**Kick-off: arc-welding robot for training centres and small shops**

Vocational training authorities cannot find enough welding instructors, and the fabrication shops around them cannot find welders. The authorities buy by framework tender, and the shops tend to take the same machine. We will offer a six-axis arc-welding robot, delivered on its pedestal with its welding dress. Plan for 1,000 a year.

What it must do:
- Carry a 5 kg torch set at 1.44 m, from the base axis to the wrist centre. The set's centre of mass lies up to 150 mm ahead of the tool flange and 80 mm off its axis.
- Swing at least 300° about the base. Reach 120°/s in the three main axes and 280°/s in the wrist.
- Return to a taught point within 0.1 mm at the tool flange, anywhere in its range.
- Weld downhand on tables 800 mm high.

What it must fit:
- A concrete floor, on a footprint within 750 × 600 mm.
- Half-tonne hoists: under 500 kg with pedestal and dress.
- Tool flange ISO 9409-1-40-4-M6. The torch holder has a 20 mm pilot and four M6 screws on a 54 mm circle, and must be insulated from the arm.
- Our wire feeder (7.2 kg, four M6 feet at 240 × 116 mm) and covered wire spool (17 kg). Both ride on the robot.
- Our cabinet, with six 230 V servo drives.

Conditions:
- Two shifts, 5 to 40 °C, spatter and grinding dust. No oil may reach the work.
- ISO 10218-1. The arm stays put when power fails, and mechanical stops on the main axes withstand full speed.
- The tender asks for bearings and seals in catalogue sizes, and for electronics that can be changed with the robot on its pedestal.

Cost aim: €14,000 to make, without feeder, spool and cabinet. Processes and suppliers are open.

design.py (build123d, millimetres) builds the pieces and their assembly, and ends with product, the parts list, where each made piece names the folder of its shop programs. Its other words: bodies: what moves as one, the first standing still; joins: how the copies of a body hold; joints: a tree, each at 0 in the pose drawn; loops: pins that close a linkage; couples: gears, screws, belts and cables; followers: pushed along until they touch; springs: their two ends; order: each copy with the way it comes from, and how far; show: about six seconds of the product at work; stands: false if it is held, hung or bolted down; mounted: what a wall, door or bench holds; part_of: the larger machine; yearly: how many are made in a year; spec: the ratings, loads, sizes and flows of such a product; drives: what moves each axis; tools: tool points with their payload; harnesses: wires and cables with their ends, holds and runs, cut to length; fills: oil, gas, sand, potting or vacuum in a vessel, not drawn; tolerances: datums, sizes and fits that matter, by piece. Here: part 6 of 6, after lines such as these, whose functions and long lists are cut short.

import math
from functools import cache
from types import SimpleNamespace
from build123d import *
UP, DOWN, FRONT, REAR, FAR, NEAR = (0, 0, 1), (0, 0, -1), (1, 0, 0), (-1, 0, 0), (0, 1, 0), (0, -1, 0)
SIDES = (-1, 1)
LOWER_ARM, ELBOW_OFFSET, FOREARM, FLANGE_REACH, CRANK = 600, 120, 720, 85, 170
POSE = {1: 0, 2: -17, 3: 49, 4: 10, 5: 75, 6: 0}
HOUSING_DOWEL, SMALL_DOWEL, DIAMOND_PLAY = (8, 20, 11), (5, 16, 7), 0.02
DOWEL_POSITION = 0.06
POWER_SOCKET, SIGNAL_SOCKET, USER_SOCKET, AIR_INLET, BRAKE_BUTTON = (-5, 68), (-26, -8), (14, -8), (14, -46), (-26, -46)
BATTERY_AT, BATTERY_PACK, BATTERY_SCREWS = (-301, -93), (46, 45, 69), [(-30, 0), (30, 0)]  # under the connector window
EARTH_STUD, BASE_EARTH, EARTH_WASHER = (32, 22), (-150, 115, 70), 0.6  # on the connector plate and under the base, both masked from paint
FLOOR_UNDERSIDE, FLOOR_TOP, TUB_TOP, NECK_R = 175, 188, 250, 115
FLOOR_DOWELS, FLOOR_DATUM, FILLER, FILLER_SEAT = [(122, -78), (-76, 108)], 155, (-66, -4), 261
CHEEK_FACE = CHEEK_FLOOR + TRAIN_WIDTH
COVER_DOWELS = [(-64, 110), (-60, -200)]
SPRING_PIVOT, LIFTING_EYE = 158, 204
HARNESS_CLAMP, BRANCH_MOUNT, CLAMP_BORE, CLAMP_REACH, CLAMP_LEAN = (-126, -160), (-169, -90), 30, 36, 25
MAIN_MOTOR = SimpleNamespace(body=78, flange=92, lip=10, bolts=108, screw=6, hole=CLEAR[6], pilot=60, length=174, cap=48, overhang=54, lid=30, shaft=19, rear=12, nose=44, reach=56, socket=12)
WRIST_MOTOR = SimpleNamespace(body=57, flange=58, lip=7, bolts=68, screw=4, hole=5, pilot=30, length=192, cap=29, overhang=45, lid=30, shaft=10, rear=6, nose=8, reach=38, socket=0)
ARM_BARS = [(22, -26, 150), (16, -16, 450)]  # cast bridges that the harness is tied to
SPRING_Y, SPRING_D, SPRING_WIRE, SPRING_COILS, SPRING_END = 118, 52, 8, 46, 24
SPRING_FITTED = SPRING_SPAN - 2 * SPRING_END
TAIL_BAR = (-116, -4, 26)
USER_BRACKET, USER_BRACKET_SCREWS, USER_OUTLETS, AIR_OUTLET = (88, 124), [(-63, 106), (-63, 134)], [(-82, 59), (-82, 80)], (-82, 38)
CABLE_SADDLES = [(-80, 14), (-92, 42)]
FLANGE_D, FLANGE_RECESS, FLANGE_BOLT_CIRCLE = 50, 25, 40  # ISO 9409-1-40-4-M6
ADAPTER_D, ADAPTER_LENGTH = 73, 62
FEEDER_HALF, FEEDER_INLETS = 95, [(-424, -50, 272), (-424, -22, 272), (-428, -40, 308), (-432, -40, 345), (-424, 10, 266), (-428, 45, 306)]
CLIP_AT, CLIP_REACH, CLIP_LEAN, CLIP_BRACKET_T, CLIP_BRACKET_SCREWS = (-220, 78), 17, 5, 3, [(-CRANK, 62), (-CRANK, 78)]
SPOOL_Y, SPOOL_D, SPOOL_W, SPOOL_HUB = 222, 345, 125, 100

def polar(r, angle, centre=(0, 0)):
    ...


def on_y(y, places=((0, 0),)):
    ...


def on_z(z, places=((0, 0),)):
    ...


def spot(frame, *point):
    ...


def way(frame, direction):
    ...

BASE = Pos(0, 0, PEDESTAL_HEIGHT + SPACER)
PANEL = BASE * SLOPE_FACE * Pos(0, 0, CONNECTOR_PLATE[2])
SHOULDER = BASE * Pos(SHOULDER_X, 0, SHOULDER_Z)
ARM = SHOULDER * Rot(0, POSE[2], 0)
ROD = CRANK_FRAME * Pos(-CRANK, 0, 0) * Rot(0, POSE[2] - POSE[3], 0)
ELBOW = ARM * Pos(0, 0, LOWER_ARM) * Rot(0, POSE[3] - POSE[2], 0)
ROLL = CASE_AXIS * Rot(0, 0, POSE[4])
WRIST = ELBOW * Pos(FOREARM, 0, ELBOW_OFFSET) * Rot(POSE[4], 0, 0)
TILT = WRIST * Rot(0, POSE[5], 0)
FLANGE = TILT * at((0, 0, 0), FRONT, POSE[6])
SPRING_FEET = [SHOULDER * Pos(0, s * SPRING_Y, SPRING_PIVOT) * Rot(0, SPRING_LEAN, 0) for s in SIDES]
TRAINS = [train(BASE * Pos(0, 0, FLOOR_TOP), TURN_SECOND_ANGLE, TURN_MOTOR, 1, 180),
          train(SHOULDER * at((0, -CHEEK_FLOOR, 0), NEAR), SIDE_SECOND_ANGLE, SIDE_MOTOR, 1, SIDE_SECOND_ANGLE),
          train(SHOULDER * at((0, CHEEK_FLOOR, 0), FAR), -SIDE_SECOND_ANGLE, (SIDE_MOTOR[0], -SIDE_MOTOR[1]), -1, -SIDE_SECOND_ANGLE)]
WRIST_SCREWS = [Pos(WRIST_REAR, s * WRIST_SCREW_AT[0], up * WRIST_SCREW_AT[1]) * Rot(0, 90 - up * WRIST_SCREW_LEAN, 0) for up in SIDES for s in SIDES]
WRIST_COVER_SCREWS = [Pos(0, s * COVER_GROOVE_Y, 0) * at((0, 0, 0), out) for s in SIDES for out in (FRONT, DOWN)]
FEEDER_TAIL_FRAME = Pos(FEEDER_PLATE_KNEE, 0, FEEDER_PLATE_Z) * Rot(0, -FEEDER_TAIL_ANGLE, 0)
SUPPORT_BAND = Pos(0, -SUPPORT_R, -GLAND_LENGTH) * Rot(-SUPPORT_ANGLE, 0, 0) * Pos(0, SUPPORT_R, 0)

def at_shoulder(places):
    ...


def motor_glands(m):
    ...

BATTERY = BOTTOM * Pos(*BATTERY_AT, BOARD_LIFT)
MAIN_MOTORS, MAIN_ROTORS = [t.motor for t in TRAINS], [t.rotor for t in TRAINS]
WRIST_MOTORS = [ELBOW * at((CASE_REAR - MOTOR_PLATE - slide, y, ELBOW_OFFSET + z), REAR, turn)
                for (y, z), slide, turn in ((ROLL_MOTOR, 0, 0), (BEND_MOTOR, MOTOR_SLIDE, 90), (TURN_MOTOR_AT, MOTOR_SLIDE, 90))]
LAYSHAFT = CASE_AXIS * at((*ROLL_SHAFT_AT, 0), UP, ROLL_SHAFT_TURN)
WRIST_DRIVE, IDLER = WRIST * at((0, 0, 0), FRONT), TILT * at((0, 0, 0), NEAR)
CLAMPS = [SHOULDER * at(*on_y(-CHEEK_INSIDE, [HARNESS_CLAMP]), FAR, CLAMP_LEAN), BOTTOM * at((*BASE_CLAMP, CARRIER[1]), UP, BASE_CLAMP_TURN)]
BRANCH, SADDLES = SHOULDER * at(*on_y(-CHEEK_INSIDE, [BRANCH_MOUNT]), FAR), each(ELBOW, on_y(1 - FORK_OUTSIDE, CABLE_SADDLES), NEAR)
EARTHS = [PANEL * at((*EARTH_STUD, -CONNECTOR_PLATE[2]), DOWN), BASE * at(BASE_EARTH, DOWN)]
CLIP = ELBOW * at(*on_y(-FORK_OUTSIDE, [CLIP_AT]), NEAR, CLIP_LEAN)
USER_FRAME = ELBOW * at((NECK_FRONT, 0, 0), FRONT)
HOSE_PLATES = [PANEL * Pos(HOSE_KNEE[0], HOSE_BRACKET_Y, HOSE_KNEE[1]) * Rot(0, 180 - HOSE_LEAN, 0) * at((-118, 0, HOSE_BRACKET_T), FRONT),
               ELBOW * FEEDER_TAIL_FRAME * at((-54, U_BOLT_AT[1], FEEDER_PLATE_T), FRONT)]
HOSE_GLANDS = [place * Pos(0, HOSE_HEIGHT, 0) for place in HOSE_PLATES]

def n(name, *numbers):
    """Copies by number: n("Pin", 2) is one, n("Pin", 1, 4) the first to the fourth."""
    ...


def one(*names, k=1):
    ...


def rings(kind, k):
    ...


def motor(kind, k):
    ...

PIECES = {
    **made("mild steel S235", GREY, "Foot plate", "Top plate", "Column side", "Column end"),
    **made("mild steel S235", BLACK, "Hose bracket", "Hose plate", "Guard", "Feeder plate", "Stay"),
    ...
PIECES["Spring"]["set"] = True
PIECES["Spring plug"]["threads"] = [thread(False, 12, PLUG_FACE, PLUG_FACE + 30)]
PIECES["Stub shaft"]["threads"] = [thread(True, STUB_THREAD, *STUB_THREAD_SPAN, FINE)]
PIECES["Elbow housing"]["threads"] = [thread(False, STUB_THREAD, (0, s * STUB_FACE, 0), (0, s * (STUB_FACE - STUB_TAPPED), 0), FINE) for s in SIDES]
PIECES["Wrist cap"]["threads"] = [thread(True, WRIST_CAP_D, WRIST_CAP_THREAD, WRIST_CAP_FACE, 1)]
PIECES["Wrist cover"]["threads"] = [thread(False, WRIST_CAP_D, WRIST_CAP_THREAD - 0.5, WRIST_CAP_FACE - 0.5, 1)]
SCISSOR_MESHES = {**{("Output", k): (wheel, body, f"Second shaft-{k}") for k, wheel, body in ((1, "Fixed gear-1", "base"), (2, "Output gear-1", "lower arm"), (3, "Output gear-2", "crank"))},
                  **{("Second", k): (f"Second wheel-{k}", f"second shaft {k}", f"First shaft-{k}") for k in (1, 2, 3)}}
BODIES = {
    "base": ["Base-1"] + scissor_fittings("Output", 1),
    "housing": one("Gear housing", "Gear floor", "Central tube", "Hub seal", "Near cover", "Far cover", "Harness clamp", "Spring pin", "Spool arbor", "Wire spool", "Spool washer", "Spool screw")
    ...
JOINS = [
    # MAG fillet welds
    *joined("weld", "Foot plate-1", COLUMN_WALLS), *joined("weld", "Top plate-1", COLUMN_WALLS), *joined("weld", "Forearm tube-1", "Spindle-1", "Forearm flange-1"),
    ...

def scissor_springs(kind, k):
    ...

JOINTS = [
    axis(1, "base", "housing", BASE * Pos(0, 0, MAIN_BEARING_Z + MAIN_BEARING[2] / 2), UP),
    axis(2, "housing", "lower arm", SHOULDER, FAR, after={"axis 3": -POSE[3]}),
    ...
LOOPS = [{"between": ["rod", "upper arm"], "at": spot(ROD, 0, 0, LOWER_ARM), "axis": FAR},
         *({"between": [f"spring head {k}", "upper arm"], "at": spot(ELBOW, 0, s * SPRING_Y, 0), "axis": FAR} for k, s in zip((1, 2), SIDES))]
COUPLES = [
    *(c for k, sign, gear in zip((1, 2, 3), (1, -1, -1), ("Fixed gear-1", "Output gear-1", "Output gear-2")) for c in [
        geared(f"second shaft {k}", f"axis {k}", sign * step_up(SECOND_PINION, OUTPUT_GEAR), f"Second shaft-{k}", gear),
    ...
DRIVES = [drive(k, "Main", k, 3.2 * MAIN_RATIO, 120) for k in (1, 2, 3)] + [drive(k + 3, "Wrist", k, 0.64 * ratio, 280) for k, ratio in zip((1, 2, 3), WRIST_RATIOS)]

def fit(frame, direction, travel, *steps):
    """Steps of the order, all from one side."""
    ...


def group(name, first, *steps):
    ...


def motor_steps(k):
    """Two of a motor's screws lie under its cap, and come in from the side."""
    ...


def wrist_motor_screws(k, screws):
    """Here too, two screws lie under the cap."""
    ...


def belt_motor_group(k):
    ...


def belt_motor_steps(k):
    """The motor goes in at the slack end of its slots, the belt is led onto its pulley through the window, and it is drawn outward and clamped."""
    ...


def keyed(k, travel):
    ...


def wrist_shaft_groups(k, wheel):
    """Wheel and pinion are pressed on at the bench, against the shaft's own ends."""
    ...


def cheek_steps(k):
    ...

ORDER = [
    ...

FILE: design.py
    *group("hose bracket", "Hose bracket-1", fit(HOSE_PLATES[0], FAR, 40, "Hose plate-1"), fit(HOSE_PLATES[0], DOWN, 100, "Hose gland-1", "Hose support-1"), fit(HOSE_PLATES[0], UP, 25, "Gland nut-1", "Support nut-1")),
    *group("rod", "Rod-1", fit(ROD, NEAR, 40, rings("Rod", 1), rings("Rod", 2), "Rod ring-1")),
    *group("crank", "Crank-1", fit(ROD, NEAR, 90, "Crank pin-1", rings("Third", 1), "@rod", "Circlip-1", "Rod cap-1")),
    *group("lower arm", "Lower arm-1", fit(ARM, REAR, 30, "Arm buffer-1"), fit(ARM, NEAR, 40, rings("Elbow", 1)), fit(ARM, FAR, 120, rings("Elbow", 2), "@crank")),
    *group("nose ring", "Nose ring-1", fit(FLANGE, UP, 10, "Flange seal-1")),
    *group("flange", "Tool flange-1", fit(FLANGE, DOWN, 90, "@nose ring", rings("Flange", 2), "Flange spacer-1", rings("Flange", 1), "Flange locknut-1", "Mitre shim-1", "Flange mitre-1")),
    *group("idler", "Idler hub-1", fit(IDLER, DOWN, 30, "Turn crown-1", n("Idler screw", 1, 4), "Idler mitre-1", "Needle bearing-1"), fit(IDLER, UP, 30, "Idler shim-1", rings("Idler", 1))),
    *group("tilt body", "Tilt body-1", fit(TILT, NEAR, 20, "Drum seal-1"), fit(TILT, FAR, 20, "Drum seal-2")),
    *(g for k, side in ((1, NEAR), (2, FAR)) for g in group(f"wrist cover {k}", f"Wrist cover-{k}", fit(WRIST, side, 30, rings("Axle", k)))),
    *wrist_shaft_groups(1, "Bend wheel-1"), *wrist_shaft_groups(2, "Turn wheel-1"),
    # The wrist is built, set and filled with grease as a unit. The axle goes in with the drum backed through the near cheek; all that follows it slides off again, to change a spacer or shim
    *group("wrist", "Wrist housing-1", fit(WRIST, FRONT, 100, "@tilt body"), fit(WRIST, FAR, 110, "Tilt axle-1", "Wrist dowel-2", "Bend crown-1", n("Crown screw", 1, 4)), fit(WRIST, NEAR, 50, "@idler"),
           fit(WRIST, REAR, 130, rings("Pilot", 1), "@wrist shaft 1", "@wrist shaft 2"), fit(WRIST, DOWN, 80, "Bearing plate-1"), fit(WRIST, REAR, 50, n("Bearing plate screw", 1, 4)),
           *(fit(WRIST, side, 30, f"Axle spacer-{k}", f"@wrist cover {k}", f"Axle nut-{k}", f"Wrist cap-{k}", [f"Grease plug-{k}", f"Grease plug-{k + 2}"]) for k, side in ((2, FAR), (1, NEAR))),
           *(fit(WRIST * place, UP, 20, f"Wrist cover screw-{k}") for k, place in enumerate(WRIST_COVER_SCREWS, 1)), fit(FLANGE, UP, 90, "@flange", n("Nose screw", 1, 4))),
    *group("forearm", "Forearm tube-1", fit(ROLL, DOWN, 30, "Spindle-1"), fit(ROLL, UP, 30, "Forearm flange-1", ["Wrist dowel-1", "Small diamond pin-3"])),
    *group("turn drive", "Turn shaft-1", fit(ROLL, UP, 40, rings("Tube", 2), "Turn pinion-1")),
    *group("bend drive", "Bend pinion-1", fit(ROLL, DOWN, 40, rings("Neck", 1), "Bend shaft-1")),
    *group("roll shaft", "Roll shaft-1", fit(LAYSHAFT, FRONT, 10, "Small key-1"), fit(ROLL, DOWN, 40, "Roll wheel-1", rings("Small", 1))),
    *group("gear cover", "Gear cover-1", fit(ROLL, UP, 20, one("Spindle seal", "Pinion seal"))),
    *group("motor plate", "Motor plate-1", fit(ROLL, UP, 20, "Wave spring-1")),
    *group("motor 4", motor("Wrist", 1) + n("Wrist rotor", 1), fit(ROLL, UP, 60, "Pinion sleeve-1", "Roll pinion-1")), *belt_motor_group(1), *belt_motor_group(2),
    # The front shim is picked to the gauged neck, spindle and bearings, so that the locknut draws axis 4's bearings to a light preload
    *group("upper arm", "Elbow housing-1", fit(ROLL, UP, 60, "Case plug-1", "Front shim-1", rings("Front", 1), "Forearm seal-1", "User bracket-1", n("Bracket screw", 1, 2)), fit(ROLL, DOWN, 120, "Neck seal-1"), fit(ROLL, UP, 240, "@forearm"),
           fit(ROLL, UP, 730, "@turn drive"), fit(ROLL, DOWN, 120, rings("Rear", 1), rings("Tube", 1)), fit(ROLL, UP, 730, "@bend drive"),
           fit(ROLL, DOWN, 30, n("User outlet", 1, 2), "Air outlet-1"), fit(ELBOW, NEAR, 20, n("Cable saddle", 1, 2), n("Saddle screw", 1, 4)),
           fit(ROLL, DOWN, 120, rings("Small", 2)), [{"put": ["Second key-4"], "path": [way(ROLL, (6, 0, 0)), way(ROLL, (0, 0, -100))]}],
           fit(ROLL, DOWN, 110, "Spindle gear-1", "Spindle locknut-1", "@roll shaft", one("Plate dowel", "Small diamond pin", k=2), "@gear cover", n("Gear cover screw", 1, 6)),
           *([*keyed(key, 70), *fit(ROLL, DOWN, 70, pulley), {"put": [belt], "in_place": "wound"}] for key, pulley, belt in ((3, "Turn pulley-1", "Belt-2"), (2, "Bend pulley-1", "Belt-1"))),
           fit(ROLL, DOWN, 90, rings("Small", 3), one("Plate dowel", "Small diamond pin"), "@motor plate", n("Plate screw", 1, 6)),
           belt_motor_steps(2), belt_motor_steps(1), fit(ELBOW, DOWN, 130, "Belt cover-1", n("Belt cover screw", 1, 2)),
           fit(ROLL, DOWN, 220, "@motor 4"), wrist_motor_screws(1, n("Wrist motor screw", 1, 4)),
           fit(ROLL, UP, 170, "@wrist"), [{"put": [f"Wrist screw-{k}"], "path": [way(WRIST * place, (0, 0, 70)), way(WRIST, (0, place.position.Y, place.position.Z))]} for k, place in enumerate(WRIST_SCREWS, 1)]),
    *group("adapter", "Adapter-1", fit(FLANGE, UP, 70, n("Adapter sleeve", 1, 4), n("Adapter insert", 1, 4)), fit(FLANGE, DOWN, 30, "Adapter dowel-1")),
    *group("hose bow", "Hose bow-1", fit(ELBOW * FEEDER_TAIL_FRAME, DOWN, 30, n("Bow nut", 1, 2))),
    *group("feeder", "Feeder plate-1", fit(ELBOW, DOWN, 30, n("Stay", 1, 2), "Feeder buffer-1"), fit(HOSE_PLATES[1], FAR, 40, "Hose plate-2"), fit(HOSE_PLATES[1], DOWN, 100, "Hose gland-2", "Hose support-2"), fit(HOSE_PLATES[1], UP, 25, "Gland nut-2", "Support nut-2"),
           fit(ELBOW * FEEDER_TAIL_FRAME, UP, 80, "@hose bow"), fit(ELBOW * FEEDER_TAIL_FRAME, DOWN, 20, n("Bow nut", 3, 4)), fit(ELBOW, UP, 40, "Wire feeder-1"), fit(ELBOW, DOWN, 240, n("Feeder screw", 1, 4))),
    # The robot is built and wired on an open stand; the base is shut last, before it goes onto the pedestal
    *group("robot", "@gear box", fit(BASE, UP, 60, "Stop pin-1"), fit(BASE, DOWN, 100, "Earth washer-2", "Earth screw-2"),
           motor_steps(1), cheek_steps(1), cheek_steps(2), fit(BASE, UP, 400, "@lower arm"),
           *(fit(TRAINS[k].frame, UP, 160, n("Shaft screw", 6 * k - 5, 6 * k), n("Shaft dowel", 3 * k - 2, 3 * k), f"Shaft cap-{k}", n("Cap screw", 3 * k - 2, 3 * k)) for k in (1, 2)),
           fit(ELBOW, NEAR, 20, "Elbow seal-1"), fit(ELBOW, FAR, 20, "Elbow seal-2"), fit(ELBOW, UP, 300, "@upper arm"),
           *(fit(ELBOW, side, 90, f"Stub shaft-{k}", f"Stub locknut-{k}") for k, side in ((1, NEAR), (2, FAR))), fit(ELBOW, NEAR, 90, "Tail sleeve-1"), fit(ELBOW, FAR, 170, "Tail pin-1"),
           # A puller stretches each spring to its pins, with the arm upright
           fit(BASE, REAR, 150, "@spring 1", "@spring 2"), fit(BASE, NEAR, 60, "Spring pin-1", "Spring washer-1", "Spring screw-1"), fit(BASE, FAR, 60, "Spool arbor-1", "Spring washer-2", "Spring screw-2"),
           [{"put": [f"Pin circlip-{k}"], "path": [(0, -8 * s, 0), (150, 0, 0)]} for k, s in zip((1, 2), SIDES)],
           fit(ARM, FRONT, 30, "Arm cover-1", n("Arm cover screw", 1, 4)), fit(BASE, DOWN, 80, "@bottom cover", n("Bottom screw", 1, 6)),
           [{"put": ["Measuring board-1"], "path": [(50, 0, 32), way(PANEL, (0, 0, 150))]}], fit(BASE, UP, 170, "Battery-1", n("Board screw", 1, 8)),
           fit(PANEL, UP, 80, "Panel gasket-1", "@connector plate", n("Panel washer", 1, 4), n("Panel spacer", 1, 4), n("Panel screw", 1, 4))),

    {"put": ["Foot plate-1"]},
    *fit(BASE, UP, 480, n("Column side", 1, 2), n("Column end", 1, 2), "Top plate-1"), *fit(BASE, UP, 60, n("Floor anchor", 1, 4), "Foot spacer-1", n("Foot sleeve", 1, 2), "@robot"),
    *fit(BASE, DOWN, 130, n("Foot washer", 1, 3), n("Foot bolt", 1, 3)), *fit(BASE, UP, 60, n("Foot washer", 4, 6), n("Foot nut", 1, 3)),
    *fit(PANEL, UP, 80, "Guard-1", n("Guard screw", 1, 2), "@hose bracket", n("Hose bracket screw", 1, 2)), *fit(PANEL, FRONT, 20, "Guard earth screw-1"),
    *fit(ELBOW, UP, 260, "@feeder", n("Feeder plate screw", 1, 2)),
    *(s for k, side in ((1, NEAR), (2, FAR)) for s in fit(ELBOW, side, 40, f"Stay washer-{k}", f"Stay screw-{k}")),
    {"put": ["Clip bracket-1"], "path": [way(ELBOW, (-25, 0, 0)), (0, -60, 0)]}, *fit(ELBOW, NEAR, 30, n("Clip screw", 1, 2), "Cable clip-1"),
    *fit(BASE, FAR, 140, "Wire spool-1", "Spool washer-1", "Spool screw-1"), *fit(FLANGE, UP, 80, "@adapter", n("Adapter washer", 1, 4), n("Adapter screw", 1, 4)),
]


def end(copy, by, frame, point, out, **more):
    return {"on": copy, "by": by, "at": spot(frame, *point), "out": way(frame, out), **more}


def socket_end(copy, by, place, depth):
    return end(copy, by, PANEL, (*place, -depth), DOWN, row=FAR)


def board_end(k):
    return {"board": "Measuring board-1", "ref": f"J{k}", "keyed": "numbered sleeve and lead length"}


def tie(copy, frame, point, direction):
    return {"tie": copy, "at": spot(frame, *point), "along": way(frame, direction)}


def band(copy, frame, direction):
    return {"by": copy, "at": spot(frame, 0, 0, 0), "along": way(frame, direction)}


def led(frame, *points):
    return [spot(frame, *p) for p in points]


def cable(kind, start, finish, nets, colours, amps, pins=range(1, 13)):
    cores = enumerate(zip(nets.split(), pins, colours.split(), amps), 1)
    return {"kind": kind, "from": start, "to": finish, "cores": [[net, str(pin), str(k), colour, a] for k, (net, pin, colour, a) in cores]}


def painted(*via):
    return {"via": list(via), "cover": "orange sleeve"}


# The cabinet holds the supplies, the six drives and the two-channel stop chain, which drops the motor contactors and the brake supply.
# Motors 1 to 3: 3 x 230 V, 5.4 A (11 A peak) from drives 1 to 3, by the power socket and one screened 6x1.0 cable each.
# Motors 4 to 6: 3 x 230 V, 1.6 A (3.2 A peak) from drives 4 to 6, by the power socket and one screened 6x0.34 cable each.
# Earth: the power socket's leading earth contact carries a frame whose terminals PE1 to PE6 take each motor's earth core and screen; one lead each goes to the connector plate and the base,
# on bare seats under serrated washers. The screens' other ends lie on the shells of the motors' plugs.
# Brakes: 24 V, 6 x 0.4 A from the brake contactor, on two cores of each motor cable; the button feeds them from the 24 V service supply.
# Measuring board: 24 V, 0.3 A and RS-485 by signal socket 1; the 7.2 V battery keeps the turn counts.
# Resolvers: carrier from the board's exciter, sine and cosine to its filters, by one screened 6x0.14 cable each, whose drain wire goes to the chassis on pin 7.
# User lines: twelve signals of 24 V, 0.25 A by signal socket 2, and air at 6 bar, to the bracket on the upper arm.
# Wire feeder: welding current, 42 V with its control lines, gas and cooling water from the power source, by the hose package.
MOTORS = dict(enumerate([*((f"Main motor-{k}", f, MAIN_MOTOR) for k, f in enumerate(MAIN_MOTORS, 1)), *((f"Wrist motor-{k}", f, WRIST_MOTOR) for k, f in enumerate(WRIST_MOTORS, 1))], 1))
DIN_47100 = "white brown green yellow grey pink blue red black violet grey-pink red-blue"
ARM_HARNESS = {
    "name": "Arm harness", "after": "Spring screw-2",
    "ends": {
        "power": socket_end("Power socket-1", "heavy-duty 42", POWER_SOCKET, 8), "button": socket_end("Brake button-1", "solder", BRAKE_BUTTON, 16),
        **{f"earth {k}": end(f"Earth screw-{k}", "ring M5", place, (0, 0, EARTH_WASHER), REAR, row=way(place, UP)) for k, place in enumerate(EARTHS, 1)},
        "user in": {**socket_end("Signal socket-2", "solder", USER_SOCKET, 8), "pitch": 1.5, "fitted_in_place": True}, "air in": socket_end("Air inlet-1", "fitting", AIR_INLET, 12),
        "user out": end("User outlet-1", "solder", USER_FRAME, (*USER_OUTLETS[0], -16), DOWN, pitch=1.2, fitted_in_place=True),
        "air out": end("Air outlet-1", "fitting", USER_FRAME, (*AIR_OUTLET, -16), DOWN),
        **{f"board {k}": {**board_end(k), "after": "Board screw-8"} for k in MOTORS},
        **{f"{name} {k}": end(copy, plug, frame, gland, DOWN, keyed="numbered sleeve and lead length", **({"exit": FAR} if k == 4 else {}))
           for k, (copy, frame, sizes) in MOTORS.items() for name, plug, gland in zip(("motor", "resolver"), ("M12 power 6", "M12 8"), motor_glands(sizes))},
    },
    "holds": {
        "base": band("Harness clamp-2", CLAMPS[1] * Pos(0, 0, CLAMP_REACH), NEAR),
        "clamp": band("Harness clamp-1", CLAMPS[0] * Pos(0, 0, CLAMP_REACH), NEAR),
        "branch": tie("Tie mount-1", BRANCH, (0, 0, 21), REAR),
        **{name: tie("Lower arm-1", ARM * Pos(bar), (15, 0, 0), UP) for name, bar in zip(("lower bar", "upper bar"), ARM_BARS)},
        "tail": tie("Elbow housing-1", ELBOW * Pos(TAIL_BAR), (0, 0, 16), (-0.97, 0, 0.24)),
        "cheek": tie("Cable saddle-1", ELBOW, *on_y(-89.5, CABLE_SADDLES[:1]), FRONT),
    },
    "runs": [
        # The plate's leads have the slack to swing it up clear of the window
        {"via": ["power", 320, *led(BASE, (-235, 130, 52), (-175, 115, 38)), "base"], "cover": "ties"}, ["power", 165, "button"], ["power", 190, "earth 1"], ["power", 280, "earth 2"],
        ["user in", 320, *led(BASE, (-245, 5, 75), (-205, 70, 58), (-155, 60, 54)), "base"], ["air in", 330, *led(BASE, (-240, -30, 75), (-210, 50, 62), (-160, 52, 60)), "base"],
        *([f"board {k}", 235 + 6 * k, *led(BASE, (-165, 45, 36)), "base"] for k in MOTORS),
        {"via": ["base", 810, *led(BASE, (-20, -80, 38), (85, -95, 38), (135, 10, 38), (65, 75, 44), (0, 0, 135), (4, -6, 240)), "clamp"], "cover": "ties"},  # a turn round axis 1 takes up its twist
        painted("clamp", 105, "branch"),
        *(painted("branch", length, *led(BASE, (-125, -45, 345), (-150, -5, 280), (-172, y - 25, 275)), f"{name} 1") for name, y, length in (("motor", 80, 360), ("resolver", 48, 335))),
        *(painted("branch", length, *led(BASE, (-135 - dx, -115, 350), (-100, -200 - dx, 295)), f"{name} 2") for name, dx, length in (("motor", 0, 360), ("resolver", 12, 400))),
        *(painted("branch", length, *led(BASE, (-100, -40, 350), (-85, 5, 285), (dx - 52, 60, 263), (dx - 54, 175, 264)), f"{name} 3") for name, dx, length in (("motor", 0, 450), ("resolver", 9, 520))),
        {"via": ["clamp", 375, *led(SHOULDER, (-10, -29, 0)), "lower bar"], "cover": "braid"},
        {"via": ["lower bar", 305, "upper bar"], "cover": "braid"},
        {"via": ["upper bar", 283, *led(ELBOW, (-15, -12, 5)), "tail"], "cover": "braid"},
        *(["tail", length, f"{name} {k}"] for name, k, length in (("motor", 5, 105), ("resolver", 5, 115), ("motor", 6, 120), ("resolver", 6, 115))),
        *(["tail", 500 + 2 * dx, *led(ELBOW, (-185, 4, 56), (-300, 4, 70), (-365 - dx, 50, 115), (-335 - dx, 115, 160), (-235, 120, 168)), f"{name} 4"] for name, dx in (("motor", 0), ("resolver", 25))),
        ["tail", 405, *led(ELBOW, (-200, -28, 36), (-262, -60, -15), (-170, -97, -20)), "cheek"],
        ["cheek", 245, *led(ELBOW, (0, -90, 45)), "user out"], ["cheek", 240, *led(ELBOW, (0, -92, 36)), "air out"],
    ],
    "wires": [["SERVICE24V", "power.37", "button.1", "AWG20 red", 2.4], ["BRAKE", "power.38", "button.2", "AWG20 white", 2.4],
              *(["PE", "power.PE", f"earth {k}.1", "1.5 mm2 green-yellow", 0] for k in (1, 2))],
    "cables": [
        *(cable(f"6x{1.0 if k < 4 else 0.34} screened robot cable", "power", f"motor {k}", f"U{k} V{k} W{k} BRAKE BRAKE0V PE", "black brown grey white blue green-yellow",
                3 * [5.4 if k < 4 else 1.6] + [0.4, 0.4, 0], [*range(5 * k - 4, 5 * k + 1), f"PE{k}"]) for k in MOTORS),
        *(cable("6x0.14 screened robot cable", f"board {k}", f"resolver {k}", f"EXCA EXCB SIN{k} VREF COS{k} VREF SCREEN", "white brown green yellow grey pink bare", 6 * [0.03] + [0]) for k in MOTORS),
        cable("12x0.14 screened robot cable", "user in", "user out", " ".join(f"USER{k}" for k in range(1, 13)), DIN_47100, 12 * [0.25]),
        {"kind": "PU hose 8x5 black", "d": 8, "from": "air in", "to": "air out"},
    ],
}
SIGNAL_LEAD = {
    "name": "Signal lead", "after": "Board screw-8",
    "ends": {"socket": {**socket_end("Signal socket-1", "solder", SIGNAL_SOCKET, 8), "pitch": 3}, "board": board_end(7)},
    "runs": [{"via": ["socket", 220, "board"], "cover": "twisted"}],
    "wires": [[net, f"socket.{k}", f"board.{k}", f"AWG24 {colour}", 0.3] for k, (net, colour) in enumerate((("+24V", "red"), ("GND", "black"), ("RS485A", "green"), ("RS485B", "yellow")), 1)],
}
BATTERY_LEAD = {
    "name": "Battery lead", "after": "Board screw-8",
    "ends": {"battery": end("Battery-1", "lead", BATTERY, (0, BATTERY_PACK[1] / 2, BATTERY_PACK[2] - 12), FAR, row=FRONT, pitch=2.5), "board": board_end(8)},
    "runs": [["battery", 75, "board"]],
    "wires": [["VBAT", "battery.1", "board.1", "AWG24 red", 0.1], ["GND", "battery.2", "board.2", "AWG24 black", 0.1]],
}
FEEDER_LINES = {  # kind, diameter, free length behind the feeder, way
    "water out": ("PU hose 7x4 red", 7, 165, []), "water in": ("PU hose 7x4 blue", 7, 160, []), "gas": ("PU hose 7x4 red", 7, 300, [(-530, -35, 280), (-560, -40, 340), (-490, -40, 325)]),
    "control": ("robot cable for the feeder", 8.5, 210, []), "current": ("flex welding cable", 12, 165, [])}
HOSE_PACKAGE = {
    "name": "Hose package",
    "ends": {
        "source": {"by": "open", "at": spot(BASE, -490, -35, 118), "out": FRONT},
        "torch switch": end("User outlet-2", "solder", USER_FRAME, (*USER_OUTLETS[1], -16), DOWN, fitted_in_place=True),
        **{name: end("Wire feeder-1", "fitting" if "hose" in kind else "screw", ELBOW, inlet, REAR, fitted_in_place=True) for (name, (kind, *_)), inlet in zip(FEEDER_LINES.items(), FEEDER_INLETS)},
    },
    "holds": {
        **{f"gland {k}": band(f"Hose gland-{k}", gland * Pos(0, 0, -16), UP) for k, gland in enumerate(HOSE_GLANDS, 1)},
        **{f"band {k}": band(f"Hose support-{k}", gland * SUPPORT_BAND, UP) for k, gland in enumerate(HOSE_GLANDS, 1)},
        "clip": band("Cable clip-1", CLIP * Pos(0, 0, CLIP_REACH), FRONT),
        "cheek": tie("Cable saddle-2", ELBOW, *on_y(-88, CABLE_SADDLES[1:]), FRONT),
    },
    "runs": [
        {"via": ["source", 255, *led(BASE, (-385, -65, 180), (-420, -38, 130)), "gland 1"], "cover": "ties"},
        {"via": ["gland 1", 168, "band 1", 1950, *led(BASE, (-795, -100, 760), (-600, -70, 1140), (-515, -45, 1340)), "band 2", 168, "gland 2"], "cover": "conduit 32"},
        *(["gland 2", length, *led(ELBOW, *points), name] for name, (_, _, length, points) in FEEDER_LINES.items()),
        ["gland 2", 600, *led(ELBOW, (-470, -75, 262), (-440, -115, 190), (-405, -110, 70), (-345, -105, 10), (-280, -100, 42)), "clip", 137, "cheek"],
        ["cheek", 252, *led(ELBOW, (0, -88, 58)), "torch switch"],
    ],
    "cables": [*({"kind": kind, "d": d, "from": "source", "to": name} for name, (kind, d, *_) in FEEDER_LINES.items()),
               {"kind": "screened robot cable", "d": 11, "from": "source", "to": "torch switch", "amps": 0.5}],
}
# The liner through which the feeder draws the welding wire off the spool
WIRE_LINER = {
    "name": "Wire liner",
    "ends": {"spool": end("Wire spool-1", "fitting", SHOULDER, *on_y(SPOOL_Y + 80, [polar(SPOOL_D / 2 - 11, 112, (0, SPRING_PIVOT))]), (-0.8, 0, 0.6), fitted_in_place=True),
             "feeder": end("Wire feeder-1", "fitting", ELBOW, FEEDER_INLETS[-1], REAR, fitted_in_place=True)},
    "runs": [["spool", 1600, *led(ELBOW, (-110, 200, -175), (-335, 120, -230), (-560, 70, -40), (-590, 55, 200)), "feeder"]],
    "cables": [{"kind": "PA hose 10x6 black", "d": 10, "from": "spool", "to": "feeder"}],
}
HARNESSES = [ARM_HARNESS, SIGNAL_LEAD, BATTERY_LEAD, HOSE_PACKAGE, WIRE_LINER]


def doweled(*holes):
    return {"features": [{"at": p, "d": HOUSING_DOWEL[0], "size": "H7", "position": DOWEL_POSITION} for places in holes for p in places]}


# Dowel holes are reamed in the set-up that cuts their joint's face and seats
TOLERANCES = {
    "Gear floor": doweled(on_z(FLOOR_TOP - 5, FLOOR_DOWELS)),
    "Gear housing": doweled(on_z(FLOOR_TOP + 5, FLOOR_DOWELS), *(on_y(s * (CHEEK_FACE - 5), at_shoulder(COVER_DOWELS)) for s in SIDES)),
    **{cover: doweled(on_y(s * (CHEEK_FACE + 5), COVER_DOWELS)) for s, cover in zip(SIDES, ("Near cover", "Far cover"))},
    # Three round dowels share each output shaft's torque, so a hand reamer goes through both pieces once their screws are tight
    "together": [["Output shaft", "Lower arm"], ["Output shaft", "Crank"]],
}

# Litres of gear oil ISO VG 320 for axes 1 to 4, filled by measure and never up to a plug: the rooms are shut, and the air in them takes the oil's swell
OIL = [("Gear floor-1", 1.1), *(("Gear housing-1", 2.1) for _ in SIDES), ("Elbow housing-1", 0.15)]


def pose(seconds, *angles):
    return {"move": {f"axis {k}": angle - POSE[k] for k, angle in enumerate(angles, 1)}, "seconds": seconds}

product = {
    "name": "Six-axis arc-welding robot",
    "yearly": 1000,
    "pieces": PIECES,
    "bodies": BODIES,
    "joins": JOINS,
    "joints": JOINTS,
    "loops": LOOPS,
    "couples": COUPLES,
    "springs": [{"copy": f"Spring-{k}", "from": [f"spring foot {k}", spot(foot, 0, 0, SPRING_END)], "to": [f"spring head {k}", spot(foot, 0, 0, SPRING_END + SPRING_FITTED)]}
                for k, foot in zip((1, 2), SPRING_FEET)] + [spring for kind, k in SCISSOR_MESHES for spring in scissor_springs(kind, k)],
    "followers": [{"joint": f"{kind.lower()} scissor {k}", "between": [f"{kind} scissor-{k}", pinion], "toward": 1} for (kind, k), (_, _, pinion) in SCISSOR_MESHES.items()],
    "drives": DRIVES,
    "tools": [{"on": "Tool flange-1", "at": spot(FLANGE, 0, 0, FLANGE_REACH + ADAPTER_LENGTH), "payload_kg": 5}],
    "fills": [{"in": copy, "of": "mineral oil", "litres": litres} for copy, litres in OIL],
    "harnesses": HARNESSES,
    "order": ORDER,
    "tolerances": TOLERANCES,
    "show": [pose(1.2, -20, 0, 0, 0, 30, 0), pose(1.2, -50, 35, 15, 40, 70, -160), pose(1.2, 0, 15, 25, 0, 65, 0), pose(1.2, 50, 35, 15, -40, 70, 160),
             pose(1, 30, 0, -25, 0, -45, 60), pose(1.2, *POSE.values())],
    "stands": False,
    "mounted": ["Foot plate-1"],
    "part_of": "welding cell",  # the anchors go into its concrete floor
    "spec": {"grams": 225000 + 132000 + 30000, "mates": [["Tool flange-1", f"PCD {FLANGE_BOLT_CIRCLE}"]]},
}
